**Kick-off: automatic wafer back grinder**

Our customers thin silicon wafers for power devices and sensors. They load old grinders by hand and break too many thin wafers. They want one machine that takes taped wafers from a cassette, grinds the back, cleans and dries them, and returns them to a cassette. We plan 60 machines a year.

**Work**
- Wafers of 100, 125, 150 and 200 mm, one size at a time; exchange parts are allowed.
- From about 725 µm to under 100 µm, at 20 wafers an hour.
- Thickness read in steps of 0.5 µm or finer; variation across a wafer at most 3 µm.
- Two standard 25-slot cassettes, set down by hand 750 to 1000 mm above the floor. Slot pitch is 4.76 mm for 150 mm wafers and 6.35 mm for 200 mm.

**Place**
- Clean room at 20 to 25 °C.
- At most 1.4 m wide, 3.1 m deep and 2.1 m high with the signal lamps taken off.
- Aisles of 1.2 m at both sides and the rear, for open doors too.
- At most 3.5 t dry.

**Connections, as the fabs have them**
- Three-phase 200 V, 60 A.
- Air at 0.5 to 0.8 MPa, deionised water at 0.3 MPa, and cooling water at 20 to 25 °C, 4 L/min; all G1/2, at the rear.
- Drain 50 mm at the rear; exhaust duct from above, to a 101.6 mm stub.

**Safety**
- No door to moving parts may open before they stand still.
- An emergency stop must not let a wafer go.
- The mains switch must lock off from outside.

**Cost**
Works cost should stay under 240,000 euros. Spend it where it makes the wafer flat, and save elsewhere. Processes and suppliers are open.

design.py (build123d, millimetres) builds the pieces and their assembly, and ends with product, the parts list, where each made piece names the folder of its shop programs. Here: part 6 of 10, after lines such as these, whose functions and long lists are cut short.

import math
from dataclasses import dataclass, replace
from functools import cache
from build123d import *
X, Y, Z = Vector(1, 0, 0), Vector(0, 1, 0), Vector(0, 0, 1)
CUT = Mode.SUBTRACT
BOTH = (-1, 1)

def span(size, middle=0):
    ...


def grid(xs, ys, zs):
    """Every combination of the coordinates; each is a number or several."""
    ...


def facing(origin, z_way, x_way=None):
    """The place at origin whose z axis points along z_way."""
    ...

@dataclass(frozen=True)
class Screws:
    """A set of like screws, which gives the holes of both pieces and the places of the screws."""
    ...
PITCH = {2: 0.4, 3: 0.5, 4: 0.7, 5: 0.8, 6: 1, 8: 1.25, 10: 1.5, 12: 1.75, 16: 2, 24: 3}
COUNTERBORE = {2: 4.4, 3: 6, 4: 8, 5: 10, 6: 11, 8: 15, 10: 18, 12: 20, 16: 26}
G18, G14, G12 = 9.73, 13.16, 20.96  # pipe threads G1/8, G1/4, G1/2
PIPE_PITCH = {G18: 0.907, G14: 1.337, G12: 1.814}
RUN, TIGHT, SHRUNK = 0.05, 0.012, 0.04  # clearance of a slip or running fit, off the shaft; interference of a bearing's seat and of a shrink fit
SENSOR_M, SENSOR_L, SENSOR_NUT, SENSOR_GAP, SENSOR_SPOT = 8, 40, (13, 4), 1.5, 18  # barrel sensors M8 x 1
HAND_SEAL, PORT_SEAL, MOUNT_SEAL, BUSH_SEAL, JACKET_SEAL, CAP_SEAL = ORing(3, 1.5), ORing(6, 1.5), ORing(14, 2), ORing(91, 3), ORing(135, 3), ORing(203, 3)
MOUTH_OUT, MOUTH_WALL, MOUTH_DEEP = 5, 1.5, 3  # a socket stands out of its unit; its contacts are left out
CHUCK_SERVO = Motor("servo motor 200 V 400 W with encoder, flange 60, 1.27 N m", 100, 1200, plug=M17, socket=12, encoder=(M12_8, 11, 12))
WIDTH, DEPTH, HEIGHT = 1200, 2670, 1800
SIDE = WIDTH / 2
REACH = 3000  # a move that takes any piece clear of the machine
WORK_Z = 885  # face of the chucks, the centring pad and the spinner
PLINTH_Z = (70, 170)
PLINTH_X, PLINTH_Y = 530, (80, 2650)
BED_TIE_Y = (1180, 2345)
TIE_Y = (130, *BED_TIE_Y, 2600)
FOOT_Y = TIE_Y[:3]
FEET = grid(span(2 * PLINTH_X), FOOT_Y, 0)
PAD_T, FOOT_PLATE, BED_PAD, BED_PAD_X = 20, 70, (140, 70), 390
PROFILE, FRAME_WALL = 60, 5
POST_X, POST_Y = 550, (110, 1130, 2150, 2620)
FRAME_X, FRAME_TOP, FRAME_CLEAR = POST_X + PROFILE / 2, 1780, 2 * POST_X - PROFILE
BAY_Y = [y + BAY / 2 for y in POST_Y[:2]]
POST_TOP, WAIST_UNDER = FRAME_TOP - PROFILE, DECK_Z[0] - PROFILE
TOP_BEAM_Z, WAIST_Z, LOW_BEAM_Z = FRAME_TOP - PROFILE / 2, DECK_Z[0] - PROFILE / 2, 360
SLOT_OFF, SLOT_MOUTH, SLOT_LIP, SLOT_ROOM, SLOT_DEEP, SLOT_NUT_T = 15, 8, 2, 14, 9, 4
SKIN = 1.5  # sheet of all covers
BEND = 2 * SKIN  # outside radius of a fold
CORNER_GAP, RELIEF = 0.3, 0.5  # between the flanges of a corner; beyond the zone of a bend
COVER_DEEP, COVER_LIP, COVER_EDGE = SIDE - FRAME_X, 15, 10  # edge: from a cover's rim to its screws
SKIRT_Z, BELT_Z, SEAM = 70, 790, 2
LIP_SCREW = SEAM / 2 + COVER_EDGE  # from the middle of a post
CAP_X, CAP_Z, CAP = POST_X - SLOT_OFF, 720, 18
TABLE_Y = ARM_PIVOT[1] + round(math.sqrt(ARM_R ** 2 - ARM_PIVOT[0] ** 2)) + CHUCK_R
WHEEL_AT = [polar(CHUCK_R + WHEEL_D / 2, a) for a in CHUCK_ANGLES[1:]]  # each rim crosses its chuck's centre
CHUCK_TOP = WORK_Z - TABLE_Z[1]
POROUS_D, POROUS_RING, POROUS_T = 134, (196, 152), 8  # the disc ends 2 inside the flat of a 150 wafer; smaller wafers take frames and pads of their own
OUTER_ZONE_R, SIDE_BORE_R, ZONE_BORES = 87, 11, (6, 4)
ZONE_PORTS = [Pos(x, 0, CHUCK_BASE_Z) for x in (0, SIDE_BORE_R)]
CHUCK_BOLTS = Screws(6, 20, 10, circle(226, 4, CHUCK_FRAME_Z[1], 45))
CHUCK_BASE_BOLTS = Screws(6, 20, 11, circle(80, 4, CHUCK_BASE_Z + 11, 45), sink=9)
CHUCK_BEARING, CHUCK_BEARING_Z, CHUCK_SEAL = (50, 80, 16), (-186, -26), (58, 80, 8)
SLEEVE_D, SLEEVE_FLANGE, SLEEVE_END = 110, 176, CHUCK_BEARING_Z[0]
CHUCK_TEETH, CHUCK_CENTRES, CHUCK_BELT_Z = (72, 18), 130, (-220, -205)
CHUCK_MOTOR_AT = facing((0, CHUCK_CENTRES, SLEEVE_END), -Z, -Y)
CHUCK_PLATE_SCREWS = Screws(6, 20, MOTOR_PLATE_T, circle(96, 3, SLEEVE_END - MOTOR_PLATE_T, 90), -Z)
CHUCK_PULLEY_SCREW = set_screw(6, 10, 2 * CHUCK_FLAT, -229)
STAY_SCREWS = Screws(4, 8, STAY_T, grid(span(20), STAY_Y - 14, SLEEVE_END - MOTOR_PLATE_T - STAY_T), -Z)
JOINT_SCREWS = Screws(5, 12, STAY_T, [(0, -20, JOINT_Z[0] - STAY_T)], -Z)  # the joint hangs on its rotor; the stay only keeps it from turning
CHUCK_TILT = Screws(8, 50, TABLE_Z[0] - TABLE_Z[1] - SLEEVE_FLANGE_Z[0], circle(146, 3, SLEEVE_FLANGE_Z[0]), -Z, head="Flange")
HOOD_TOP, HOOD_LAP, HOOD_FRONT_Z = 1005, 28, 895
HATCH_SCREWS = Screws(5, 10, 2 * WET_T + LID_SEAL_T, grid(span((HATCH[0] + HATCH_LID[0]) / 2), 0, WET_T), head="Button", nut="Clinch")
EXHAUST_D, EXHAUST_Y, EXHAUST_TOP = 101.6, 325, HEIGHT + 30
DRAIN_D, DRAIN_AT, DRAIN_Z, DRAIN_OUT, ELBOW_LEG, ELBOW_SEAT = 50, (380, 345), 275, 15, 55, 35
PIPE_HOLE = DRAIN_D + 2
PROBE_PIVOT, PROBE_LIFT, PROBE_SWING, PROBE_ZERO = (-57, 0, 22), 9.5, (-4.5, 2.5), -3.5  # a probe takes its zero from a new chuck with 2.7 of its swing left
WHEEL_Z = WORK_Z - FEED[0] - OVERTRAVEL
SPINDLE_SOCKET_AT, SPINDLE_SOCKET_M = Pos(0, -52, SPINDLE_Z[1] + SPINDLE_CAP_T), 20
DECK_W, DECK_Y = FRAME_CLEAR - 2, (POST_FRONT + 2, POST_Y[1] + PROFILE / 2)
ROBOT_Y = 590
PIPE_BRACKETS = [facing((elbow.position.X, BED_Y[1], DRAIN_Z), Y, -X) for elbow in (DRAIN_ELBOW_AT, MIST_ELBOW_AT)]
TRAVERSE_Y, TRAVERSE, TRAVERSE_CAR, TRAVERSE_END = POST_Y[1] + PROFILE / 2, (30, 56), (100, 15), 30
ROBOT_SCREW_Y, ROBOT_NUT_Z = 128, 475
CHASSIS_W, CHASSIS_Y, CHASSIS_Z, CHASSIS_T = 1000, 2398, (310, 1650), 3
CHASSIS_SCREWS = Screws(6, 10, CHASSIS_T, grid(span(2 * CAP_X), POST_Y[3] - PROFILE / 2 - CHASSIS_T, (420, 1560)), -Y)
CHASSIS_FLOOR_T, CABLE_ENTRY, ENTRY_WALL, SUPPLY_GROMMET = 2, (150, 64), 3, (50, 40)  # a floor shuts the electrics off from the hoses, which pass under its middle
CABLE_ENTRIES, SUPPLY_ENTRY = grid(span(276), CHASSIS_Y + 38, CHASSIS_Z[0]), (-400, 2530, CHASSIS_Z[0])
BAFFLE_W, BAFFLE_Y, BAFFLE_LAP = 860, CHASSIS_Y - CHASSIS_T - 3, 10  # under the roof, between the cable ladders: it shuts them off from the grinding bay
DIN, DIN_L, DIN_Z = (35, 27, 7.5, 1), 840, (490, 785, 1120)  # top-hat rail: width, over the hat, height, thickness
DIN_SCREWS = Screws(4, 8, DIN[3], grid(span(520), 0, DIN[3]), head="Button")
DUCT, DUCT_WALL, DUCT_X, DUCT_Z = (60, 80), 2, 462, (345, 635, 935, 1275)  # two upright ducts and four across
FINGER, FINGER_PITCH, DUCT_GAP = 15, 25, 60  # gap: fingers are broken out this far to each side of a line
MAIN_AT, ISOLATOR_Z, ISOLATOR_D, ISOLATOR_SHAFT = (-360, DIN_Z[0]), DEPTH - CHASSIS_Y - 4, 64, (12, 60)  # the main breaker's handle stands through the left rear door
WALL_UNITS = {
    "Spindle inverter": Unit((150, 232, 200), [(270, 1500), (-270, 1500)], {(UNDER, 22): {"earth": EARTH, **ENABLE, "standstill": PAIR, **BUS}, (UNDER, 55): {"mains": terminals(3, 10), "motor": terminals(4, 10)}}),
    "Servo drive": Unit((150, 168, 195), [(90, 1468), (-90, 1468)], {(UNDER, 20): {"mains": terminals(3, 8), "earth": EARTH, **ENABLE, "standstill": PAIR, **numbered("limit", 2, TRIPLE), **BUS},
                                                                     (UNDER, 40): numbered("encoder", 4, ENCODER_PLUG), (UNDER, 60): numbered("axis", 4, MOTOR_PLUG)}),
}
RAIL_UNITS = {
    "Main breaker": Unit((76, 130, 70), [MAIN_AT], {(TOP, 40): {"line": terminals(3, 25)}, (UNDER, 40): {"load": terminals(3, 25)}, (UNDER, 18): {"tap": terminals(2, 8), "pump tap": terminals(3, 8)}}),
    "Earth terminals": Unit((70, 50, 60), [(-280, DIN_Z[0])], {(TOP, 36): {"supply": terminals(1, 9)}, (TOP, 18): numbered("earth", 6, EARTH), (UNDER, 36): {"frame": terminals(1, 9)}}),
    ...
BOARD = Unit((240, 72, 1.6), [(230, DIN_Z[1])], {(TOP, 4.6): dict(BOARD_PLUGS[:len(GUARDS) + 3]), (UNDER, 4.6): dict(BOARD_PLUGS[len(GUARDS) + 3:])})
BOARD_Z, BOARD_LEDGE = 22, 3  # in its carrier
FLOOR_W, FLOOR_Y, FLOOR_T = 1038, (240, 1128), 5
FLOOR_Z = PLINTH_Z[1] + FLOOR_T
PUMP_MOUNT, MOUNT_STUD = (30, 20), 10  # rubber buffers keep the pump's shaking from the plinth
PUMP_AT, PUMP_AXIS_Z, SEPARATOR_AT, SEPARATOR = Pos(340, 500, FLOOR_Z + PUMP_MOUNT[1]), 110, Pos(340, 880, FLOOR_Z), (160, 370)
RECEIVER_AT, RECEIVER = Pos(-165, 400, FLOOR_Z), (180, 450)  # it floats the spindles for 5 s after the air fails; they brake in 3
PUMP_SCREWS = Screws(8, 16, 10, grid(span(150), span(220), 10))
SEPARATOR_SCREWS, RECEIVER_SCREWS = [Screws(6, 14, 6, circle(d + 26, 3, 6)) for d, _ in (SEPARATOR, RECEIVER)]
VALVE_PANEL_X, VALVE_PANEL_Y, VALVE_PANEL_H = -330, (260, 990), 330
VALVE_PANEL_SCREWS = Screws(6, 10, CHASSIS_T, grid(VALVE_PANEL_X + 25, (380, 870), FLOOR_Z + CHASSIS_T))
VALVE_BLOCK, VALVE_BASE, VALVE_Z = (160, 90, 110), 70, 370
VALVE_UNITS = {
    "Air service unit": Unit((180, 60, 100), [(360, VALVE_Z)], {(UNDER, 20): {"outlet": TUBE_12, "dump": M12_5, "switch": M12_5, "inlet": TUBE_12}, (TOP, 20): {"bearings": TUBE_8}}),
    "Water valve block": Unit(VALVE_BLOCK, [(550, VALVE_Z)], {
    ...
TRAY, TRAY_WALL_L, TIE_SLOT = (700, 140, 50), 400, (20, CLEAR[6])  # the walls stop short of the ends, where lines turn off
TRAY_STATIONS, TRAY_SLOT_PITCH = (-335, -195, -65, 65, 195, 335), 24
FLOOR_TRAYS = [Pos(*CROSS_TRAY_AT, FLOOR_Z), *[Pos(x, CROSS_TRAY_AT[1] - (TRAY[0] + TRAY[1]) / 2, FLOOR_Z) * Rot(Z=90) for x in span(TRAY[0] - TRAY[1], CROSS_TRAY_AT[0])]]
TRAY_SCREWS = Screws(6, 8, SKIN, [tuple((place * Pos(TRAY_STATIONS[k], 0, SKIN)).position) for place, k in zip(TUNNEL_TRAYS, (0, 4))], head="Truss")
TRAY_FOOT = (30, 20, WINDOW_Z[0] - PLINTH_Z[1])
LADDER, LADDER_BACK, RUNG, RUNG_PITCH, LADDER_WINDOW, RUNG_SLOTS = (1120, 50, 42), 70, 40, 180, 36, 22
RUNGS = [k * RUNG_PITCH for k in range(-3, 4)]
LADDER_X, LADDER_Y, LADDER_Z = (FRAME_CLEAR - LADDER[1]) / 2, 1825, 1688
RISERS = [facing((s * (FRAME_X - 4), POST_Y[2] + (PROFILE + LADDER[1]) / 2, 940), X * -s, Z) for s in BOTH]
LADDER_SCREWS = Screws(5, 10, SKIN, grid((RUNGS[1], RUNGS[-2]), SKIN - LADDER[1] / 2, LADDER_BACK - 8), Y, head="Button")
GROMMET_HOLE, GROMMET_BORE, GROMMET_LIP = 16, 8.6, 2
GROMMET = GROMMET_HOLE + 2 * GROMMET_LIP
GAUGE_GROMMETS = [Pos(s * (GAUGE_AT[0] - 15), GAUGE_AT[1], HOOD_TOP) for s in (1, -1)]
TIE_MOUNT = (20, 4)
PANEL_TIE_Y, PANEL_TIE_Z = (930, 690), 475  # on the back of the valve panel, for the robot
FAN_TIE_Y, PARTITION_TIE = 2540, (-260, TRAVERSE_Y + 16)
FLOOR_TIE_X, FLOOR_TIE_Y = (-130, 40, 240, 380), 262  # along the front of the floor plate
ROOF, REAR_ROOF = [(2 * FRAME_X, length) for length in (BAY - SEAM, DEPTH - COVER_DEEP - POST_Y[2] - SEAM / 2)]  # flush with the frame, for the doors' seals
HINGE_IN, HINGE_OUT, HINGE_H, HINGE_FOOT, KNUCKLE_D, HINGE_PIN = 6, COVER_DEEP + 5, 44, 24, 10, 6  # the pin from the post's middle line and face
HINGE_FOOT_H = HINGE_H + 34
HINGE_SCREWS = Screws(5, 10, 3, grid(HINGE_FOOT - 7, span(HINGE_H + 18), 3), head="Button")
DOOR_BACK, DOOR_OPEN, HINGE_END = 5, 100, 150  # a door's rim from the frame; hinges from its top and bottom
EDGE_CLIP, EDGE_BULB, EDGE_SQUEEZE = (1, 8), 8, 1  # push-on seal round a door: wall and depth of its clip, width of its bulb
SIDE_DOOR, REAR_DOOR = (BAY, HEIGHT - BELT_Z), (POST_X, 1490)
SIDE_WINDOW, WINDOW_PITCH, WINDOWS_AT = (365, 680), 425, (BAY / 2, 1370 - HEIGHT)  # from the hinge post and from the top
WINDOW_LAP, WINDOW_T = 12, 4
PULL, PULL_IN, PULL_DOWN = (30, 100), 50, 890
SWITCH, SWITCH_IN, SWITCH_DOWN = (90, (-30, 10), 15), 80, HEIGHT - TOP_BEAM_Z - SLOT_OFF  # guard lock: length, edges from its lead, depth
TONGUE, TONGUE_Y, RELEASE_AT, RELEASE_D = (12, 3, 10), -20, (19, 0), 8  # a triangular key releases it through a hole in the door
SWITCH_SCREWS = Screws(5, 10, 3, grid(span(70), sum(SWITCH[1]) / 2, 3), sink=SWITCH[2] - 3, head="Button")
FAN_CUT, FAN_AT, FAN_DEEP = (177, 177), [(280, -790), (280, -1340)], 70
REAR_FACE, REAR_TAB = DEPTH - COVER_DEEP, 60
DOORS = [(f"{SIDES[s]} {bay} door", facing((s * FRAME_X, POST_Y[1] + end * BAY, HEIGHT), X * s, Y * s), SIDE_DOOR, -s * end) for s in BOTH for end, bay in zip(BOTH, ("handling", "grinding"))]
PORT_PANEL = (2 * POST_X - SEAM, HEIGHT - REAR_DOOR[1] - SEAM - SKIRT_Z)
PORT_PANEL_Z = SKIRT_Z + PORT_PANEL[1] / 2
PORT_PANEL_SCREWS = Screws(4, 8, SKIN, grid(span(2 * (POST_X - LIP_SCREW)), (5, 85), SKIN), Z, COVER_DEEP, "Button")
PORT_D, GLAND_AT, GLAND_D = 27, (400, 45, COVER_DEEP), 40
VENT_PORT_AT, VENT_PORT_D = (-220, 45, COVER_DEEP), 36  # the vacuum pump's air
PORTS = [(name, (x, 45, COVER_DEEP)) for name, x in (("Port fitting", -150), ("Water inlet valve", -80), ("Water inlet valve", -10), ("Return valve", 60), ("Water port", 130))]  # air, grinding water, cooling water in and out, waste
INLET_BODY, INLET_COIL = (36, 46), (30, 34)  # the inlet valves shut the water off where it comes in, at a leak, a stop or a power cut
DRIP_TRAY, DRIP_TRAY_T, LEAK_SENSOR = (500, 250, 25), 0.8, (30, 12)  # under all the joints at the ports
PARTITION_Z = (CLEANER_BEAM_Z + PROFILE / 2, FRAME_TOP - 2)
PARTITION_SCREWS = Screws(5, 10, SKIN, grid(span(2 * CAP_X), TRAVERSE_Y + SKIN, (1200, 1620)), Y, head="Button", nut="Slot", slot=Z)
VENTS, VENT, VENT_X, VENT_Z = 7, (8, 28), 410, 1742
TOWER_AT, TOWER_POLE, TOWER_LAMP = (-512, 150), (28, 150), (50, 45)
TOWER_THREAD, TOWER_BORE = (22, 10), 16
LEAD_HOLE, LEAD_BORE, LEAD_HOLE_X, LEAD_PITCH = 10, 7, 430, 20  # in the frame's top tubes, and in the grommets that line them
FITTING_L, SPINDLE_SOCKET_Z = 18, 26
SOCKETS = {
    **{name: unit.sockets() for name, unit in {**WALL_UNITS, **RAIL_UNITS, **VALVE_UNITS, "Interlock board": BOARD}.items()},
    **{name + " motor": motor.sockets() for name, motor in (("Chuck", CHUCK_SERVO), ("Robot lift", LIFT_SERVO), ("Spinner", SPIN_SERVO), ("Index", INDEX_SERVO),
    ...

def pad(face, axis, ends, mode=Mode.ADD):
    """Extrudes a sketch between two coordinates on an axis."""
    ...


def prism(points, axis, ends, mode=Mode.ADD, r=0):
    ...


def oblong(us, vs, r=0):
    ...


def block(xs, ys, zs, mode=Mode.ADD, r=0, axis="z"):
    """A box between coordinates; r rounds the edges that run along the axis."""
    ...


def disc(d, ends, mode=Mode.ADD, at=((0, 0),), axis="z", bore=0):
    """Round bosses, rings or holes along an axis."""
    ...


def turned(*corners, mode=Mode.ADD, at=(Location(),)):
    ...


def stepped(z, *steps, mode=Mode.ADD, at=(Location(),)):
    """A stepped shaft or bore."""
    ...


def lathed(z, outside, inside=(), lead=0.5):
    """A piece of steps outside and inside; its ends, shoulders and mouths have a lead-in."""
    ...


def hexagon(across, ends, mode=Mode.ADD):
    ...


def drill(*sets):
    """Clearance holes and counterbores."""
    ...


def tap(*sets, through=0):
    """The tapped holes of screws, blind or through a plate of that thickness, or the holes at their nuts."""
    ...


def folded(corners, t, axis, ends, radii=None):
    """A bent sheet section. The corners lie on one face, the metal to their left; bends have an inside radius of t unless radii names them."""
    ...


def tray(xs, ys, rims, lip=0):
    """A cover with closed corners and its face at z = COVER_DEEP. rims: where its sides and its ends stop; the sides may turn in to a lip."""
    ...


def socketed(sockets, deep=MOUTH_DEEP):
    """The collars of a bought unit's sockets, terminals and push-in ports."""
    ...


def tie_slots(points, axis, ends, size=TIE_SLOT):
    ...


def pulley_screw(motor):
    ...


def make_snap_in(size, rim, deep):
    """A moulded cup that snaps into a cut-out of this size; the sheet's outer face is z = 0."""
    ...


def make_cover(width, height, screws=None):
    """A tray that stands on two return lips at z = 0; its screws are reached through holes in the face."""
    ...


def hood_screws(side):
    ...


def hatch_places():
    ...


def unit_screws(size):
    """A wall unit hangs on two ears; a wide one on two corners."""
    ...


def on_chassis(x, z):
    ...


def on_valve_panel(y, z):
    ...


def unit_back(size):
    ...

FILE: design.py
def make_valve_block(name, valves):
    w, h, deep = VALVE_BLOCK
    with BuildPart() as unit:
        unit_back(VALVE_BLOCK)
        block(span(w), span(h), (0, VALVE_BASE))
        for k in range(valves):
            block(span(0.8 * w / valves, (k + 0.5) * w / valves - w / 2), span(0.7 * h), (0, deep), r=2)
        socketed(SOCKETS[name])
    return unit.part


def make_air_unit():
    w, h, deep = size = VALVE_UNITS["Air service unit"].size
    with BuildPart() as unit:
        unit_back(size)
        block(span(w), span(h), (0, deep), r=4)
        disc(56, (-120, 0), at=grid(span(w / 3), deep - 32, 0), axis="y")  # filter bowls
        disc(44, (0, 100), at=[(-w / 6, deep - 32)], axis="y")  # regulator
        socketed(SOCKETS["Air service unit"])
    return unit.part


def chassis_grommets():
    return [on_chassis(x, DUCT_Z[3]) for x, _ in WHEEL_AT]


def make_chassis():
    flange = POST_Y[3] - PROFILE / 2 - CHASSIS_T
    half = [(CHASSIS_W / 2, CHASSIS_Y - CHASSIS_T), (CHASSIS_W / 2, flange), (CAP_X + 12, flange)]
    with BuildPart() as chassis:
        folded([(-x, y) for x, y in reversed(half)] + half, CHASSIS_T, "z", CHASSIS_Z)
        drill(CHASSIS_SCREWS)
        tap(*[unit_screws(unit.size).at(*[on_chassis(*p) for p in unit.places]) for unit in WALL_UNITS.values()], DIN_SCREWS.at(*[on_chassis(0, z) for z in DIN_Z]), through=CHASSIS_T)
        stepped(-CHASSIS_T, (GROMMET_HOLE, 0), mode=CUT, at=chassis_grommets())
        tie_slots(grid(FAN_TIE_Y, span(RUNG_SLOTS, DUCT_Z[1]), 0), "x", span(CHASSIS_W))
    return chassis.part


def make_chassis_floor():
    """Behind the chassis it fills the room between the rear posts."""
    zs, post = (CHASSIS_Z[0] - CHASSIS_FLOOR_T, CHASSIS_Z[0]), POST_Y[3] - PROFILE / 2 - CHASSIS_T
    half = [(CHASSIS_W / 2, CHASSIS_Y - CHASSIS_T), (CHASSIS_W / 2, post), (DECK_W / 2, post), (DECK_W / 2, REAR_FACE - 1)]
    with BuildPart() as floor:
        prism(half + [(-x, y) for x, y in reversed(half)], "z", zs, r=2)
        for x, y, _ in CABLE_ENTRIES:
            block(span(CABLE_ENTRY[0], x), span(CABLE_ENTRY[1], y), zs, CUT, 10)
        disc(SUPPLY_GROMMET[0], zs, CUT, [SUPPLY_ENTRY])
    return floor.part


def make_cable_entry():
    """An oblong grommet."""
    def section(grow, z):
        return Pos(Z=z) * oblong(*[span(size + 2 * grow) for size in CABLE_ENTRY], 10 + grow)

    with BuildPart() as grommet:
        loft([section(-0.5, -CHASSIS_FLOOR_T - GROMMET_LIP), section(0.5, -CHASSIS_FLOOR_T)], ruled=True)
        extrude(section(0, 0), CHASSIS_FLOOR_T, dir=-Z)
        extrude(section(GROMMET_LIP, 0), GROMMET_LIP, dir=Z)
        extrude(section(-ENTRY_WALL, 0), CHASSIS_FLOOR_T + GROMMET_LIP, both=True, mode=CUT)
    return grommet.part


def make_roof_baffle():
    with BuildPart() as baffle:
        folded([(BAFFLE_Y, CHASSIS_Z[1] - BAFFLE_LAP), (BAFFLE_Y, HEIGHT - SKIN), (BAFFLE_Y - COVER_DEEP, HEIGHT - SKIN)], SKIN, "x", span(BAFFLE_W))
    return baffle.part


def make_din_rail():
    w, hat, high, t = DIN
    half = [(hat / 2, 0), (hat / 2, high - t), (w / 2, high - t), (w / 2, high), (hat / 2 - t, high), (hat / 2 - t, t)]
    with BuildPart() as rail:
        prism(half + [(-y, z) for y, z in reversed(half)], "x", span(DIN_L))
        drill(DIN_SCREWS)
    return rail.part


def rail_body(width, *outline):
    """It snaps on a top-hat rail; the outline is that of its upper half."""
    rail, _, face, t = DIN
    half = [(rail / 2, face), (rail / 2, face - t), (rail / 2 - 0.6, face - t), (rail / 2 + 1, 2), *outline]
    prism(half + [(-y, z) for y, z in reversed(half)], "x", span(width))


def make_din_unit(name):
    w, h, deep = RAIL_UNITS[name].size
    shoulder = DIN[2] + 0.7 * deep
    with BuildPart() as unit:
        rail_body(w, (h / 2, 2), (h / 2, shoulder), (0.3 * h, shoulder), (0.3 * h, DIN[2] + deep))
        socketed(SOCKETS[name])
    return unit.part


def make_main_breaker():
    """Its rotary operator ends in a plate behind the hole in the door."""
    body, (d, length) = make_din_unit("Main breaker"), ISOLATOR_SHAFT
    front = DIN[2] + RAIL_UNITS["Main breaker"].size[2]
    with BuildPart() as breaker:
        add(body)
        stepped(front, (56, front + 15), (24, ISOLATOR_Z - 10), (ISOLATOR_D + 24, ISOLATOR_Z))
        disc(d + 0.2, (ISOLATOR_Z - length, ISOLATOR_Z), CUT)
    return breaker.part


def make_isolator_handle():
    (d, length), dial = ISOLATOR_SHAFT, ISOLATOR_Z + 6
    with BuildPart() as handle:
        stepped(ISOLATOR_Z - length, (d, ISOLATOR_Z + 0.2), (ISOLATOR_D, dial))
        block(span(14), span(ISOLATOR_D - 4), (dial, dial + 14), r=5)
        disc(7, span(14), CUT, [(18, dial + 7)], "x")  # for a padlock
    return handle.part


def make_board():
    w, h, t = BOARD.size
    with BuildPart() as board:
        block(span(w), span(h), (0, t))
    return board.part


def make_board_carrier():
    """The board lies on a ledge all round, under a hook at each end."""
    w, h, t = BOARD.size
    top = BOARD_Z + t
    with BuildPart() as carrier:
        rail_body(w + 6, (25, 2), (25, 10), (h / 2 + 2, 10), (h / 2 + 2, top - 0.4))
        block(span(w + 0.2), span(h + 0.2), (BOARD_Z, top), CUT)
        block(span(w - 2 * BOARD_LEDGE), span(h - 2 * BOARD_LEDGE), (12, top), CUT)
        for s in BOTH:
            block((s * w / 2, s * w), span(24), (12, top), CUT)
            prism([(s * (w / 2 + x), z) for x, z in ((0.1, 12), (1.5, 12), (1.5, top + 2.5), (0.3, top + 2.5), (-0.5, top), (0.1, top))][::s], "y", span(20))
    return carrier.part


def make_wire_duct():
    """Six lengths of slotted duct with their lids, drawn as one frame"""
    (w, deep), (low, high) = DUCT, (DUCT_Z[0] - DUCT[0] / 2, CHASSIS_Z[1])
    sockets = [(x - s.at[0], z + s.at[1] + s.out.Y * w) for unit in (*WALL_UNITS.values(), *RAIL_UNITS.values(), BOARD) for x, z in unit.places for s in unit.sockets().values()]
    gaps = sockets + [(s * (DUCT_X - w / 2), z + dz) for s in BOTH for z in DUCT_Z for dz in span(w)] + [(k * DUCT_GAP, low - w / 2) for k in range(-3, 4)]
    whole = lambda x, z: all(abs(x - u) > DUCT_GAP or abs(z - v) > 0.8 * w for u, v in gaps)
    across = [(x, z + s * (w - DUCT_WALL) / 2) for x in range(-400, 401, FINGER_PITCH) for z in DUCT_Z for s in BOTH]
    upright = [(s * (DUCT_X + t * (w - DUCT_WALL) / 2), z) for s in BOTH for t in BOTH for z in range(int(low) + FINGER, high - FINGER, FINGER_PITCH)]
    with BuildSketch() as plan:
        add([oblong(span(2 * DUCT_X), span(w, z)) for z in DUCT_Z] + [oblong(span(w, s * DUCT_X), (low, high)) for s in BOTH])
    with BuildSketch() as fingers:
        with Locations(*[p for p in across if whole(*p)]):
            Rectangle(FINGER, DUCT_WALL)
        with Locations(*[p for p in upright if whole(*p) or abs(p[0]) > DUCT_X]):
            Rectangle(DUCT_WALL, FINGER)
    lid = (CHASSIS_Y + deep - DUCT_WALL, CHASSIS_Y + deep)
    with BuildPart() as duct:
        pad(plan.sketch, "y", (CHASSIS_Y, CHASSIS_Y + DUCT_WALL))
        pad(fingers.sketch, "y", (CHASSIS_Y, lid[1]))
        pad(plan.sketch, "y", lid)
        stepped(0, (GROMMET + 2, DUCT_WALL), mode=CUT, at=chassis_grommets())
        disc(GROMMET, lid, CUT, grid(span(2 * DUCT_X), DUCT_Z[1], 0), "y")  # for the fans' leads
    return duct.part


def channel(length, width, high, back):
    folded([(-width / 2, back), (-width / 2, 0), (width / 2, 0), (width / 2, high)], SKIN, "x", span(length))


def make_floor_tray():
    length, width, high = TRAY
    with BuildPart() as sheet:
        channel(TRAY_WALL_L, width, high, high)
        block(span(length), span(width - 2 * (BEND + RELIEF)), (0, SKIN), r=5)
        tie_slots(grid(TRAY_STATIONS, [k * TRAY_SLOT_PITCH for k in range(-2, 3)], 0), "z", (0, SKIN))
    return sheet.part


def make_tray_foot():
    with BuildPart() as foot:
        block(span(TRAY_FOOT[0]), span(TRAY_FOOT[1]), (-TRAY_FOOT[2], 0))
        tap(replace(TRAY_SCREWS, seats=[(0, 0, SKIN)]))
    return foot.part


def make_cable_ladder():
    with BuildPart() as sheet:
        channel(*LADDER, LADDER_BACK)
        for x in RUNGS[:-1]:
            block((x + RUNG / 2, x + RUNG_PITCH - RUNG / 2), span(LADDER_WINDOW), (0, SKIN), CUT, 8)
        tie_slots(grid(RUNGS, span(RUNG_SLOTS), 0), "z", (0, SKIN))
        drill(LADDER_SCREWS)
    return sheet.part


def make_grommet(wall, hole=GROMMET_HOLE, bore=GROMMET_BORE):
    """Its inner lip is a cone, which leads it into the hole."""
    tip, flange = -wall - GROMMET_LIP, hole + 2 * GROMMET_LIP
    with BuildPart() as grommet:
        turned((bore, tip), (hole - 1, tip), (hole + 1, -wall), (hole, -wall), (hole, 0), (flange, 0), (flange, GROMMET_LIP), (bore, GROMMET_LIP))
    return grommet.part


def make_tie_mount():
    size, high = TIE_MOUNT
    with BuildPart() as mount:
        block(span(size), span(size), (0, 1.2), r=2)
        block(span(10), span(8), (0, high))
        block(span(5), span(size), (1.2, high - 1), CUT)
    return mount.part


def make_push_in(pipe, hose):
    with BuildPart() as fitting:
        stepped(-8, (pipe, 0), (hose + 6, FITTING_L))
        hexagon(round(pipe + 3.5), (0, 6))
        stepped(-8, (hose - 2, 4), (hose, FITTING_L), mode=CUT)
    return fitting.part


def make_spindle_socket():
    nose = SOCKETS["Spindle socket"]["cable"]
    with BuildPart() as socket:
        stepped(-10, (SPINDLE_SOCKET_M, 0), (26, SPINDLE_SOCKET_Z + 14))
        disc(24, (nose.at[1] + MOUTH_OUT, 0), at=[(0, SPINDLE_SOCKET_Z)], axis="y")
        socketed({"cable": nose})
    return socket.part


def make_floor_plate():
    with BuildPart() as plate:
        block(span(FLOOR_W), FLOOR_Y, (PLINTH_Z[1], FLOOR_Z), r=5)
        block(span(140), span(140, ROBOT_Y + ROBOT_SCREW_Y), (PLINTH_Z[1], FLOOR_Z), CUT, 15)
        under_ties = [place * Pos(x, 0, -FLOOR_Z) * oblong(span(TIE_SLOT[0] + 10), span(TRAY[1] - 24), 5) for place in FLOOR_TRAYS for x in TRAY_STATIONS]
        pad(Sketch() + under_ties, "z", (PLINTH_Z[1], FLOOR_Z), CUT)
        tie_slots(grid(FLOOR_TIE_X, span(RUNG_SLOTS, FLOOR_TIE_Y), 0), "z", (PLINTH_Z[1], FLOOR_Z))
        tap(PUMP_SCREWS.at(PUMP_AT * Pos(Z=-PUMP_MOUNT[1])), SEPARATOR_SCREWS.at(SEPARATOR_AT), RECEIVER_SCREWS.at(RECEIVER_AT), VALVE_PANEL_SCREWS, through=FLOOR_T)
    return plate.part


def make_vacuum_pump():
    with BuildPart() as pump:
        block(span(180), span(260), (0, PUMP_SCREWS.grip), r=10)
        block(span(90), span(200), (0, PUMP_AXIS_Z))
        stepped(-210, (130, -150), (120, -100), (170, 90), (110, 125), (190, 205), at=[facing((0, 0, PUMP_AXIS_Z), Y)])
        block(span(90), span(90), (PUMP_AXIS_Z, PUMP_AXIS_Z + 125), r=6)  # terminal box
        disc(44, (PUMP_AXIS_Z, PUMP_AXIS_Z + 105), at=grid(span(90), 170, 0))  # inlet and outlet
        socketed(SOCKETS["Vacuum pump"])
        drill(PUMP_SCREWS)
    return pump.part


def make_pump_mount():
    """A rubber buffer with a stud below and a nut in its top."""
    d, high = PUMP_MOUNT
    with BuildPart() as mount:
        stepped(-high - MOUNT_STUD, (PUMP_SCREWS.m, -high), (d, 0))
        disc(PUMP_SCREWS.m, (-PUMP_SCREWS.m, 0), CUT)
    return mount.part


def make_tank(name, size, screws):
    d, high = size
    with BuildPart() as tank:
        stepped(0, (d + 46, screws.grip), (d, high))
        stepped(screws.grip, (d - 8, high - 6), mode=CUT)
        drill(screws)
        socketed(SOCKETS[name], 3 * MOUTH_OUT)
    return tank.part


def make_valve_panel():
    with BuildPart() as panel:
        folded([(VALVE_PANEL_X, FLOOR_Z + VALVE_PANEL_H), (VALVE_PANEL_X, FLOOR_Z), (VALVE_PANEL_X + 45, FLOOR_Z)], CHASSIS_T, "y", VALVE_PANEL_Y)
        drill(VALVE_PANEL_SCREWS)
        tap(*[unit_screws(unit.size).at(on_valve_panel(*unit.places[0])) for unit in VALVE_UNITS.values()], through=CHASSIS_T)
        tie_slots(grid(PANEL_TIE_Y, span(RUNG_SLOTS, PANEL_TIE_Z), 0), "x", (VALVE_PANEL_X, VALVE_PANEL_X + CHASSIS_T))
    return panel.part


# ======== Sides, rear and roof
def make_partition():
    wall = (TRAVERSE_Y, TRAVERSE_Y + SKIN)
    with BuildPart() as sheet:
        block(span(2 * POST_X - SEAM), wall, (PARTITION_Z[0] + BEND + RELIEF, TOP_BEAM_Z - PROFILE / 2 - SEAM))
        folded([(TRAVERSE_Y + COVER_DEEP, PARTITION_Z[1]), (TRAVERSE_Y, PARTITION_Z[1]), (TRAVERSE_Y, PARTITION_Z[0]), (TRAVERSE_Y + COVER_DEEP, PARTITION_Z[0])], SKIN, "x", span(DECK_W))
        with BuildSketch(mode=Mode.PRIVATE) as vents:
            with Locations((-VENT_X, VENT_Z), (VENT_X, VENT_Z)), GridLocations(2 * VENT[0], 0, VENTS, 1):
                RectangleRounded(*VENT, 3)
        pad(vents.sketch, "y", wall, CUT)
        block((LADDER_X - LADDER[1] / 2 - SEAM, POST_X), span(2 * PROFILE, TRAVERSE_Y), (LADDER_Z - SEAM, HEIGHT), CUT)  # for the cable ladder
        tie_slots([(PARTITION_TIE[0], PARTITION_TIE[1] - 5)], "z", (POST_TOP, HEIGHT), (14, 4))
        drill(PARTITION_SCREWS)
    return sheet.part


def hinge_places(size, hand):
    return [Pos(Y=y) * Rot(Z=90 - 90 * hand) for y in (-HINGE_END, HINGE_END - size[1])]


def switch_place(size, hand):
    return Pos(hand * (size[0] - SWITCH_IN), -SWITCH_DOWN)


def door_tray(size, hand):
    """x runs from the hinge post's middle line (the other way if hand is -1), y from the machine's top, z from the frame's face."""
    top = COVER_DEEP
    tray(sorted((hand * HINGE_IN, hand * (size[0] - SEAM))), (-size[1], 0), (DOOR_BACK, DOOR_BACK))
    block(span(PULL[0], hand * (size[0] - PULL_IN)), span(PULL[1], -PULL_DOWN), (0, top), CUT)
    disc(COUNTERBORE[HINGE_SCREWS.m], (top - SKIN, top), CUT, HINGE_SCREWS.at(*hinge_places(size, hand)).seats)  # to the hinges' screws
    disc(RELEASE_D, (top - SKIN, top), CUT, [tuple((switch_place(size, hand) * Pos(RELEASE_AT)).position)])


def make_side_door(hand):
    with BuildPart() as door:
        door_tray(SIDE_DOOR, hand)
        for x in span(WINDOW_PITCH, hand * WINDOWS_AT[0]):
            block(span(SIDE_WINDOW[0], x), span(SIDE_WINDOW[1], WINDOWS_AT[1]), (0, COVER_DEEP), CUT, 15)
    return door.part


def make_rear_door(hand):
    with BuildPart() as door:
        door_tray(REAR_DOOR, hand)
        x, y = FAN_AT[hand > 0]
        block(span(FAN_CUT[0], hand * x), span(FAN_CUT[1], y), (0, COVER_DEEP), CUT)
        if hand < 0:
            disc(ISOLATOR_D + 6, (0, COVER_DEEP), CUT, [(-POST_X - MAIN_AT[0], MAIN_AT[1] - HEIGHT)])
    return door.part


def make_door_seal(size):
    """A mitred frame that clips over a door's rim. Its bulb presses on the machine's frame, and its lip shuts the seam; both are notched at the hinges."""
    (wall, deep), rim = EDGE_CLIP, DOOR_BACK
    low, base, top = -EDGE_SQUEEZE, rim - wall, rim + deep
    outside = [(3, low), (1, 1), (1, base - 1), (-wall, base), (-wall, top - 5), (-SEAM, top - 3), (-wall, top - 2), (-wall, top)]  # inward from the rim, height
    inside = [(EDGE_BULB - 1, low), (EDGE_BULB + 1, 1), (EDGE_BULB + 1, base - 1), (SKIN + wall, rim), (SKIN + wall, top)]

    def inset(by):
        return oblong((HINGE_IN + by, size[0] - SEAM - by), span(size[1] - 2 * by))

    with BuildPart() as seal:
        for corners, mode in ((outside, Mode.ADD), (inside, CUT)):
            loft([Pos(Z=z) * inset(by) for by, z in corners], ruled=True, mode=mode)
        pad(inset(0) - inset(SKIN), "z", (rim, top), CUT)
        for y in span(size[1] - 2 * HINGE_END):
            prism([(0, low), (HINGE_FOOT, low), (HINGE_FOOT, base), (HINGE_IN - wall, base), (HINGE_IN - wall, top), (0, top)], "y", span(HINGE_FOOT_H, y), CUT)
    return seal.part


def make_side_window():
    """One pane lies behind both windows of a door."""
    with BuildPart() as pane:
        block(span(WINDOW_PITCH + SIDE_WINDOW[0] + 2 * WINDOW_LAP), span(SIDE_WINDOW[1] + 2 * WINDOW_LAP), (-WINDOW_T, 0), r=10)
    return pane.part


def make_frame_leaf():
    """The fixed leaf: a foot on the post, two knuckles with stop lugs, and the pin."""
    face = COVER_DEEP + 3 - HINGE_OUT
    lug = [Vector(HINGE_IN, HINGE_OUT) + Vector(*p).rotate(Axis.Z, DOOR_OPEN) for p in ((0, face), (12, face), (12, face + 4), (0, face + 6))]
    with BuildPart() as leaf:
        prism([(1, 0), (HINGE_FOOT, 0), (HINGE_FOOT, 3), (4, 3), (4, HINGE_OUT), (1, HINGE_OUT)], "y", span(HINGE_H))
        block((1, HINGE_FOOT), span(HINGE_FOOT_H), (0, 3))
        disc(KNUCKLE_D, span(HINGE_H), at=[(HINGE_IN, HINGE_OUT)], axis="y")
        prism(lug, "y", span(HINGE_H))
        block(span(2 * HINGE_FOOT), span(20.2), (COVER_DEEP - 2, 2 * HINGE_OUT), CUT)
        disc(HINGE_PIN, span(HINGE_H), at=[(HINGE_IN, HINGE_OUT)], axis="y")
        drill(HINGE_SCREWS)
    return leaf.part


def make_door_leaf():
    with BuildPart() as leaf:
        block((HINGE_IN, 36), span(20), (COVER_DEEP, COVER_DEEP + 3))
        block((HINGE_IN + 8, 36), span(HINGE_H), (COVER_DEEP, COVER_DEEP + 3), r=3)
        disc(KNUCKLE_D - 0.2, span(20), at=[(HINGE_IN, HINGE_OUT)], axis="y")
        disc(HINGE_PIN + RUN, span(20), CUT, [(HINGE_IN, HINGE_OUT)], "y")
    return leaf.part


def make_door_switch():
    with BuildPart() as switch:
        block(span(SWITCH[0]), SWITCH[1], (0, SWITCH[2]), r=2)
        block(span(TONGUE[0] + 3), span(TONGUE[1] + 3, TONGUE_Y), (SWITCH[2] - TONGUE[2] - 1, SWITCH[2]), CUT)
        disc(RELEASE_D, (SWITCH[2] - 5, SWITCH[2]), CUT, [RELEASE_AT], bore=4)
        disc(LEAD_HOLE - 0.4, (-FRAME_WALL - 1, 0), bore=LEAD_BORE)  # a bush round its lead
        drill(SWITCH_SCREWS)
    return switch.part

def make_lock_tongue():
    """The lock's sprung bolt drops into its eye."""
    (width, t, deep), face = TONGUE, SWITCH[2]
    with BuildPart() as tongue:
        block(span(40), span(18, TONGUE_Y), (face, COVER_DEEP - SKIN), r=2)
        block(span(width), span(t, TONGUE_Y), (face - deep, face + 3), r=2, axis="y")
        block(span(width / 2), span(t, TONGUE_Y), span(4, face - deep / 2), CUT)
    return tongue.part


def make_filter_fan():
    with BuildPart() as fan:
        add(make_snap_in(FAN_CUT, 13, 6))
        block(span(FAN_CUT[0] + 20), span(FAN_CUT[1] + 20), (0, 8), r=4)
        for k in range(-4, 5):  # louvres
            block(span(FAN_CUT[0] - 10), span(10, 19 * k), (2, 8), CUT)
        block(span(120), span(120), (-FAN_DEEP, 0), r=6)
        disc(114, (-FAN_DEEP, -30), CUT, bore=50)
        socketed(SOCKETS["Filter fan"])
    return fan.part


def corner_screws(high):
    """Those from the side, and the one from the rear."""
    rows = (FRAME_X + SKIN, POST_Y[2] + LIP_SCREW, span(high - 2 * HINGE_END), X), (POST_X + LIP_SCREW, REAR_FACE + SKIN, 0, Y)
    return [Screws(4, 8, SKIN, grid(x, y, zs), out, COVER_DEEP, "Button") for x, y, zs, out in rows]


def make_rear_cover(high):
    """It wraps the rear corner; the left one is the same, upside down."""
    y, x, (side, rear) = POST_Y[2] + SEAM / 2, POST_X + SEAM / 2, corner_screws(high)
    with BuildPart() as cover:
        folded([(FRAME_X + BEND + RELIEF, y), (SIDE, y), (SIDE, DEPTH), (x, DEPTH), (x, REAR_FACE + BEND + RELIEF)], SKIN, "z", span(high - 2 * BEND))
        folded([(FRAME_X + SEAM, -high / 2), (SIDE, -high / 2), (SIDE, high / 2), (FRAME_X + SEAM, high / 2)], SKIN, "y", (y + BEND, DEPTH - BEND))
        for *_, z in side.seats:
            folded([(FRAME_X, y + COVER_LIP), (FRAME_X, y), (SIDE - BEND, y)], SKIN, "z", span(REAR_TAB, z))
        folded([(x, DEPTH - BEND), (x, REAR_FACE), (x + COVER_LIP, REAR_FACE)], SKIN, "z", span(REAR_TAB))
        drill(side, rear)
    return cover.part


def make_port_panel():
    face = (COVER_DEEP - SKIN, COVER_DEEP)
    with BuildPart() as panel:
        add(make_cover(*PORT_PANEL, PORT_PANEL_SCREWS))
        disc(PORT_D + 0.3, face, CUT, [at for _, at in PORTS])
        disc(GLAND_D + 0.3, face, CUT, [GLAND_AT])
        disc(VENT_PORT_D + 0.3, face, CUT, [VENT_PORT_AT])
        disc(PIPE_HOLE, face, CUT, [(-bracket.position.X, DRAIN_Z - PORT_PANEL_Z) for bracket in PIPE_BRACKETS])
    return panel.part


def make_bulkhead(d, bore, hose):
    with BuildPart() as fitting:
        stepped(-18, (d, 0), (d + 2, 15))
        hexagon(d + 5, (0, 8))
        disc(bore, (-5, 15), CUT)
        disc(hose, (-18, 15), CUT)
    return fitting.part


def make_port_valve(name):
    """It lies behind the panel, with its threaded port through it."""
    (size, length), (coil, high) = INLET_BODY, INLET_COIL
    with BuildPart() as valve:
        block(span(size), span(size), (-length, -SKIN), r=4)
        disc(PORT_D, (-SKIN, 15))
        if "cable" in SOCKETS[name]:
            block(span(coil), (0, size / 2 + high), (-length, coil - length), r=4, axis="y")
        disc(G12, (-5, 15), CUT)
        socketed(SOCKETS[name])
    return valve.part


def make_drip_tray():
    width, deep, high = DRIP_TRAY
    with BuildPart() as pan:
        block(span(width), span(deep), (0, high), r=20)
        block(span(width - 2 * DRIP_TRAY_T), span(deep - 2 * DRIP_TRAY_T), (DRIP_TRAY_T, high), CUT, 20 - DRIP_TRAY_T)
    return pan.part


def make_leak_sensor():
    with BuildPart() as puck:
        lathed(0, [LEAK_SENSOR], lead=1)
    return puck.part


def make_front_roof():
    x, y = TOWER_AT[0], TOWER_AT[1] - BAY_Y[0]
    with BuildPart() as roof:
        add(make_cover(*ROOF))
        disc(TOWER_THREAD[0] + 0.3, (0, COVER_DEEP), CUT, [(x, y)])
    return roof.part


def make_middle_roof():
    with BuildPart() as roof:
        add(make_cover(*ROOF))
        disc(EXHAUST_D + 2.4, (0, COVER_DEEP), CUT, [(0, TABLE_Y + EXHAUST_Y - BAY_Y[1])])
    return roof.part


def make_tower_pole():
    (d, high), (lamp, tier) = TOWER_POLE, TOWER_LAMP
    with BuildPart() as pole:
        stepped(-TOWER_THREAD[1], (TOWER_THREAD[0], 0), (64, 5), (d, high - 20), (lamp, high), (20, high + 3 * tier), (lamp, high + 3 * tier + 8))
        disc(TOWER_BORE, (-TOWER_THREAD[1], high - 10), CUT)
    return pole.part


# ======== Fitting. The functions below put the copies in place in the order of assembly, and note what joins, moves and drives them.
PLACES, BODIES, OPEN_STEPS = {}, {"frame": []}, [[]]
JOINS, JOINTS, STOPS, COUPLES, FOLLOWERS, SPRINGS, DRIVES, TOOLS, FLOWS = [], [], [], [], [], [], [], [], []


def listed(vector):
    return [round(v, 5) for v in vector]


@dataclass(frozen=True)
class Site:
    """A module's frame of coordinates, and the body that its pieces belong to."""
    frame: Location = None
    body: str = "frame"

    def place(self, at=Location()):
        return (self.frame or Location()) * at

    def moved(self, at):
        return replace(self, frame=self.place(at))

    def point(self, at):
        return listed(self.place(Pos(at)).position)

    def way(self, way):
        return listed(self.place(Pos(way)).position - self.place().position)

    def copy(self, name, at=Location()):
        PLACES.setdefault(name, []).append(self.place(at))
        BODIES.setdefault(self.body, []).append(f"{name}-{len(PLACES[name])}")
        return BODIES[self.body][-1]

    def step(self, copies, way=Z, travel=REACH, **more):
        """One step of the order; way is where the copies come from, or a list of moves from their place outward."""
        route = {"path": [self.way(w) for w in way]} if isinstance(way, list) else {"from": self.way(way), "travel": travel}
        OPEN_STEPS[-1].append({"put": list(copies), **route, **more})

    def put(self, name, at=Location(), way=Z, travel=REACH, join=None, **more):
        """Puts one copy, or one at each of a list of places; join is (other copy, kind)."""
        copies = [self.copy(name, p) for p in (at if isinstance(at, list) else [at])]
        self.step(copies, way, travel, **more)
        JOINS.extend([c, *join] for c in copies if join)
        return copies if isinstance(at, list) else copies[0]

    def unit(self, name, mover, moving_name, at=Location(), way=Z, travel=REACH):
        """Puts the fixed and the moving part of a bought unit."""
        pair = [self.copy(name, at), replace(self, body=mover.body).copy(moving_name, at)]
        self.step(pair, way, travel)
        return pair

    def nuts(self, s, sheet=None):
        """Hammer nuts go into their slot with a quarter turn; clinch nuts are pressed into the sheet."""
        name, out = f"{s.nut} nut M{s.m}", s.out or Z
        if s.nut == "Slot":
            for p in s.places(s.grip + SLOT_LIP):
                self.put(name, p * Rot(X=180), out, 12, turn={"at": self.point(p.position), "axis": self.way(out), "angle": 90})
        else:
            self.put(name, [p * Rot(X=180) for p in s.places(s.grip)], -out, s.length, join=sheet and (sheet, "press"))

    def screw(self, *sets, room=2, side=None):
        """side is a move across, where there is no straight way to the holes."""
        for s in sets:
            out, travel = s.out or Z, s.length + s.sink + room
            screws = self.put(f"{s.head} screw M{s.m}x{s.length}", s.places(), [out * travel, side] if side else out, travel)
            if s.nut == "Hex":
                self.nuts(s)
        return screws

    def fix(self, name, screws, at=Location(), way=Z, travel=REACH):
        """Puts a piece and screws it on; the screws and the way are in the piece's own coordinates."""
        site = self.moved(at)
        if screws.nut == "Slot":
            site.nuts(screws)
        piece = site.put(name, way=way, travel=travel)
        site.screw(screws)
        return piece

    def joint(self, name, kind, at=(0, 0, 0), axis=Z, limits=None, **more):
        """Hangs a new body on this one, and gives its site."""
        JOINTS.append({"name": name, "type": kind, "on": self.body, "moves": name, "at": self.point(at), "axis": self.way(axis), **({"range": list(limits)} if limits else {}), **more})
        return replace(self, body=name)

    def driven(self, by, rated, peak, speed, brake=False):
        DRIVES.append({"joint": self.body, "by": by, "rated": rated, "peak": peak, "speed": speed, "brake": brake})

    def follows(self, drive, follower, driver, **how):
        COUPLES.append({"follows": self.body, "drive": drive.body, "between": [follower, driver], **how})

    def flow(self, of, bar, inlet, outlet, bore):
        FLOWS.append({"of": of, "bar": bar, "in": self.point(inlet), "out": self.point(outlet), "bore": bore})

    def bring(self, group, way=Z, travel=REACH):
        """Ends the work on the bench, and puts what was built there."""
        steps = OPEN_STEPS.pop()
        OPEN_STEPS[-1].append({"group": group, "steps": steps})
        self.step(["@" + group], way, travel)


def weld(these, those):
    JOINS.extend([a, b, "weld"] for a in these for b in those)


def on_bench():
    """What follows is built aside, until it is brought in."""
    OPEN_STEPS.append([])


def copies(name, piece):
    return [place * piece for place in PLACES[name]]


def made(material, finish, **more):
    return {"material": material, "finish": finish, **more}


def bought(name, material, finish, grams, *tapped, **more):
    """A bought unit; tapped are the sets of screws that go into it."""
    holes = [{"male": False, "d": s.m, "pitch": PITCH[s.m], "from": listed(a.position), "to": listed(b.position)} for s in tapped for a, b in zip(s.places(max(s.grip, 0)), s.places(s.length + (s.head != "Set")))]
    return {"bought": name, "material": material, "finish": finish, "grams": grams, **({"threads": holes} if holes else {}), **more}


def thread(male, d, pitch, start, end):
    return {"male": male, "d": d, "pitch": pitch, "from": list(start), "to": list(end)}


def sensor(name):
    return bought(name + " M8 x 1, PNP 24 V, with lock nut", "stainless steel 304", "stainless steel", 16, threads=[thread(True, SENSOR_M, 1, (0, 0, 0), (0, 0, -SENSOR_L))])


def bulkhead(hose):
    threads = [thread(True, PORT_D, 1.5, (0, 0, 0), (0, 0, -18)), thread(False, G12, PIPE_PITCH[G12], (0, 0, 15), (0, 0, -5))]
    return bought(f"bulkhead socket G1/2, M27 x 1.5, push-in {hose}", "stainless steel 304", "stainless steel", 105, threads=threads)


def port_valve(name, grams):
    threads = [thread(True, PORT_D, 1.5, (0, 0, 15), (0, 0, -SKIN)), thread(False, G12, PIPE_PITCH[G12], (0, 0, 15), (0, 0, -5))]
    return bought(f"{name}, bulkhead port G1/2, M27 x 1.5", "stainless steel 304", "stainless steel", grams, threads=threads)


def special_screw(name, s, material, finish, grams):
    return bought(name.format(f"M{s.m} x {s.length}"), material, finish, grams, threads=[thread(True, s.m, PITCH[s.m], (0, 0, 0), (0, 0, -s.length))])


def grinding(station, down):
    """A station's wheel and probes, on the wafer or raised."""
    return {f"{station} feed": (WORK_Z + 1 - WHEEL_Z) * down, f"{station} rim probe": PROBE_ZERO * down, f"{station} wafer probe": (PROBE_ZERO + 0.3) * down}


def fastener(name):
    kind, _, size = name.split()
    if kind == "Slot":
        m = int(size[1:])
        return bought(f"hammer nut, slot 8, {size}", "steel", "zinc steel", 2.9, threads=[thread(False, m, PITCH[m], (0, 0, 0.5 - SLOT_LIP), (0, 0, SLOT_NUT_T))])
    return {"bought": {"Cap": "ISO4762 ", "Set": "ISO4026 ", "Button": "ISO7380 ", "Hex": "ISO4032 ", "Clinch": "CLINCH "}[kind] + size, "material": "stainless steel 304", "finish": "stainless steel"}


STAINLESS = made("stainless steel 304", "stainless steel")
BRUSHED = made("stainless steel 304", "brushed stainless steel")
ALUMINIUM = made("aluminium 6061-T6", "aluminium")
HARD_ALUMINIUM = made("aluminium 6061-T6", "grey anodised aluminium")
PALE_SHEET = made("steel DC01", "#d2d0c8 paint")
DARK_SHEET = made("steel DC01", "#26282b paint")
FRAME_STEEL = made("mild steel S235", "#8d9296 paint")
TRAY_SHEET = made("steel DC01", "#8d9296 paint")
CASTING = made("cast iron GJL-300", "#8d9296 paint")
POROUS = made("ceramic Al2O3", "#5b5d58 plastic")  # porous alumina


def fit_motor(site, mover, name, motor, at=Location(), screw=16):
    site = site.moved(at)
    pair = site.unit(name, mover, name + " shaft", way=-Z)
    site.screw(motor.screws(screw), room=motor.length)
    return pair


def fit_bearing(site, inner, outer, name, at, way=Z):
    """inner and outer are the sites of the bodies that the two rings belong to."""
    return replace(site, body=inner.body).unit(name + " inner", outer, name + " outer", at, way)


def fit_sealed(site, name, seals, grooves, way=Z):
    """The O-rings are stretched into their grooves before the piece goes in."""
    on_bench()
    piece = site.put(name)
    for seal, z in zip(seals, grooves):
        site.put(seal, Pos(Z=z), in_place="opened")
    site.bring(piece.lower(), way)
    return piece


def fit_screw_drive(site, slide, name, drive, nut_z):
    """Builds screw, support, coupling and motor on the bench, and feeds the nut into the slide."""
    rotor = site.joint(slide.body + " screw", "hinge")
    carried = replace(site, body=slide.body).moved(Pos(Z=nut_z))
    on_bench()
    site.put(name + " housing")
    site.unit(name + " support", rotor, name + " support sleeve")
    site.screw(drive.support_screws())
    screw, nut = rotor.copy(name + " screw"), carried.copy(name + " nut")
    site.step([screw, nut])
    coupling = rotor.put(name + " coupling", Pos(Z=drive.joint()), -Z)
    motor = fit_motor(site, rotor, name + " motor", drive.motor, drive.motor_place(), 20)
    JOINS.extend([coupling, shaft, "clamp"] for shaft in (screw, motor[1]))
    site.bring(rotor.body, -Z)
    carried.screw(drive.nut_screws())
    rotor.follows(slide, screw, nut, ratio=-site.way(Z)[2] * 360 / drive.lead, unit=True)
    return motor


def fit_stops(slide, stops, travel, fixed):
    STOPS.extend({"joint": slide.body, "at": at, "between": [*slide.screw(screws), fixed]} for screws, at in zip(stops, travel))


def fit_plinth(site):
    level = sum(PLINTH_Z) / 2
    rails = [site.put("Plinth rail", Pos(-PLINTH_X, 0, level))]
    ties = site.put("Plinth tie", [Pos(0, y, level) for y in TIE_Y], X)
    rails.append(site.put("Plinth rail", Pos(PLINTH_X, 0, level), X))
    weld(ties, rails)  # MAG fillets, as all in plinth and frame
    for y, turn in zip(BED_TIE_Y, (180, 0)):
        site.put("Bed pad", [Pos(s * BED_PAD_X, y, PLINTH_Z[1]) * Rot(Z=turn) for s in BOTH], join=(ties[TIE_Y.index(y)], "weld"))
    for s, rail in zip(BOTH, rails):
        site.put("Foot plate", [Pos(s * PLINTH_X, y, PLINTH_Z[0]) for y in FOOT_Y], -Z, join=(rail, "weld"))
    weld([site.put("Bottom guard", way=-Z)], rails + ties)  # stitched
    floor = site.put("Floor plate")
    weld([floor], rails)
    site.put("Floor tray", FLOOR_TRAYS, join=(floor, "weld"))
    for (x, y, z), tie in zip(TRAY_SCREWS.seats, ties[1:]):
        site.put("Tray foot", Pos(x, y, z - SKIN), join=(tie, "weld"))


def fit_frame(site):
    front, waist, top = [], [], []
    for number, side, turn in ((1, "Left", 180), (2, "Right", 0)):
        half = Pos(Y=POST_Y[1]) * Rot(Z=turn) * Pos(Y=-POST_Y[1])
        posts, stub = [site.put(f"{side} {name} post") for name in ("front", "middle", "rear")], site.put("Stub post", half)
        front.append(posts[0])
        waist.append(site.put(side + " waist rail"))
        top.append(site.put(side + " top rail"))
        weld([*posts, stub], [f"Plinth rail-{number}"])
        weld(waist[-1:], [*posts[:2], stub])
        weld(top[-1:], posts)
        site.put("Cable ladder", RISERS[number - 1], Y, 200, (posts[1], "weld"))
    for name, ends in (("Front low tube", front), ("Front waist tube", front), ("Middle waist tube", waist), ("Front top tube", top), ("Rear top tube", top)):
        weld([site.put(name)], ends)
    site.put("Levelling foot", [Pos(p) for p in FEET], -Z)


def fit_chuck(table, place, number):
    site = table.moved(place)
    chuck = site.joint(f"chuck {number}", "hinge")
    rotor = site.joint(f"chuck motor {number}", "hinge", (0, CHUCK_CENTRES, SLEEVE_END))
    on_bench()
    sleeve = site.put("Chuck sleeve")
    site.put("Tilt bush", CHUCK_TILT.places(CHUCK_TILT.grip))
    rings = [fit_bearing(site, chuck, site, "Chuck bearing", Pos(Z=z), Z * s) for s, z in zip(BOTH, CHUCK_BEARING_Z)]
    site.put("Chuck seal", Pos(Z=CHUCK_BEARING_Z[1] + CHUCK_BEARING[2]), join=(sleeve, "press"))
    shaft = chuck.put("Chuck shaft")
    JOINS.extend(join for inner, outer in rings for join in ([inner, shaft, "press"], [outer, sleeve, "press"]))
    chuck.put("Chuck lock nut", Pos(Z=SLEEVE_END), -Z)
    site.fix("Chuck motor plate", CHUCK_PLATE_SCREWS, way=-Z)
    motor = fit_motor(site, rotor, "Chuck motor", CHUCK_SERVO, CHUCK_MOTOR_AT)
    small = rotor.fix("Chuck motor pulley", pulley_screw(CHUCK_SERVO), CHUCK_MOTOR_AT)
    large = chuck.fix("Chuck pulley", CHUCK_PULLEY_SCREW, way=-Z)
    rotor.follows(chuck, small, large, belt=site.put("Chuck belt", Rot(Z=90), in_place="threaded"))
    site.unit("Chuck joint", chuck, "Chuck joint rotor", way=-Z)
    site.fix("Joint stay", STAY_SCREWS, way=-Z)
    site.screw(JOINT_SCREWS)
    site.bring(chuck.body, -Z)
    for seat in CHUCK_TILT.seats:
        site.screw(replace(CHUCK_TILT, seats=[seat]), side=Vector(100, seat[1] / 10))
    chuck.put("Port seal", [PORT_SEAL.in_face(port) for port in ZONE_PORTS])
    chuck.fix("Chuck base", CHUCK_BASE_BOLTS)
    frame = chuck.fix("Chuck frame", CHUCK_BOLTS)
    chuck.put("Porous ring", Pos(Z=CHUCK_TOP), join=(frame, "glue"))
    plate = chuck.put("Porous disc", Pos(Z=CHUCK_TOP), join=(frame, "glue"))
    if number == 1:
        chuck.put("Wafer", Pos(Z=CHUCK_TOP), join=(plate, "rests"))
    elif number == 2:
        for port, r in zip(SOCKETS["Chuck joint"].values(), (0, OUTER_ZONE_R)):  # the empty chuck is flushed through its suction ways
            site.flow("water", 3, port.inside(), (r, 0, CHUCK_TOP - POROUS_T - 3), ZONE_BORES[1])
    chuck.driven(motor, 5, 15, 1800)
    TOOLS.append({"on": plate, "at": site.point((0, 0, CHUCK_TOP)), "payload_kg": 0.06})


def fit_hood(site):
    on_bench()
    top = site.put("Hood top")
    wall = site.put("Hood wall", way=-Z, join=(top, "weld"))  # TIG, as are all stainless seams
    front = site.put("Hood front", way=-Z, join=(top, "weld"))
    site.put("Hood collar", [Pos(*p, HOOD_TOP) for p in WHEEL_AT], join=(top, "weld"))
    site.put("Exhaust pipe", Pos(0, EXHAUST_Y, HOOD_TOP), join=(top, "weld"))
    site.put("Hood wiper", way=-Z, join=(front, "clamp"))
    for s in BOTH:
        site.nuts(hood_screws(s), wall)
    for hatch in map(site.moved, hatch_places()):
        hatch.nuts(HATCH_SCREWS, wall)
        hatch.put("Lid seal")
        hatch.fix("Hood lid", HATCH_SCREWS)
    site.put("Hood grommet", GAUGE_GROMMETS, travel=20, join=(top, "snap"))
    site.bring("hood")
    site.screw(*[hood_screws(s) for s in BOTH])
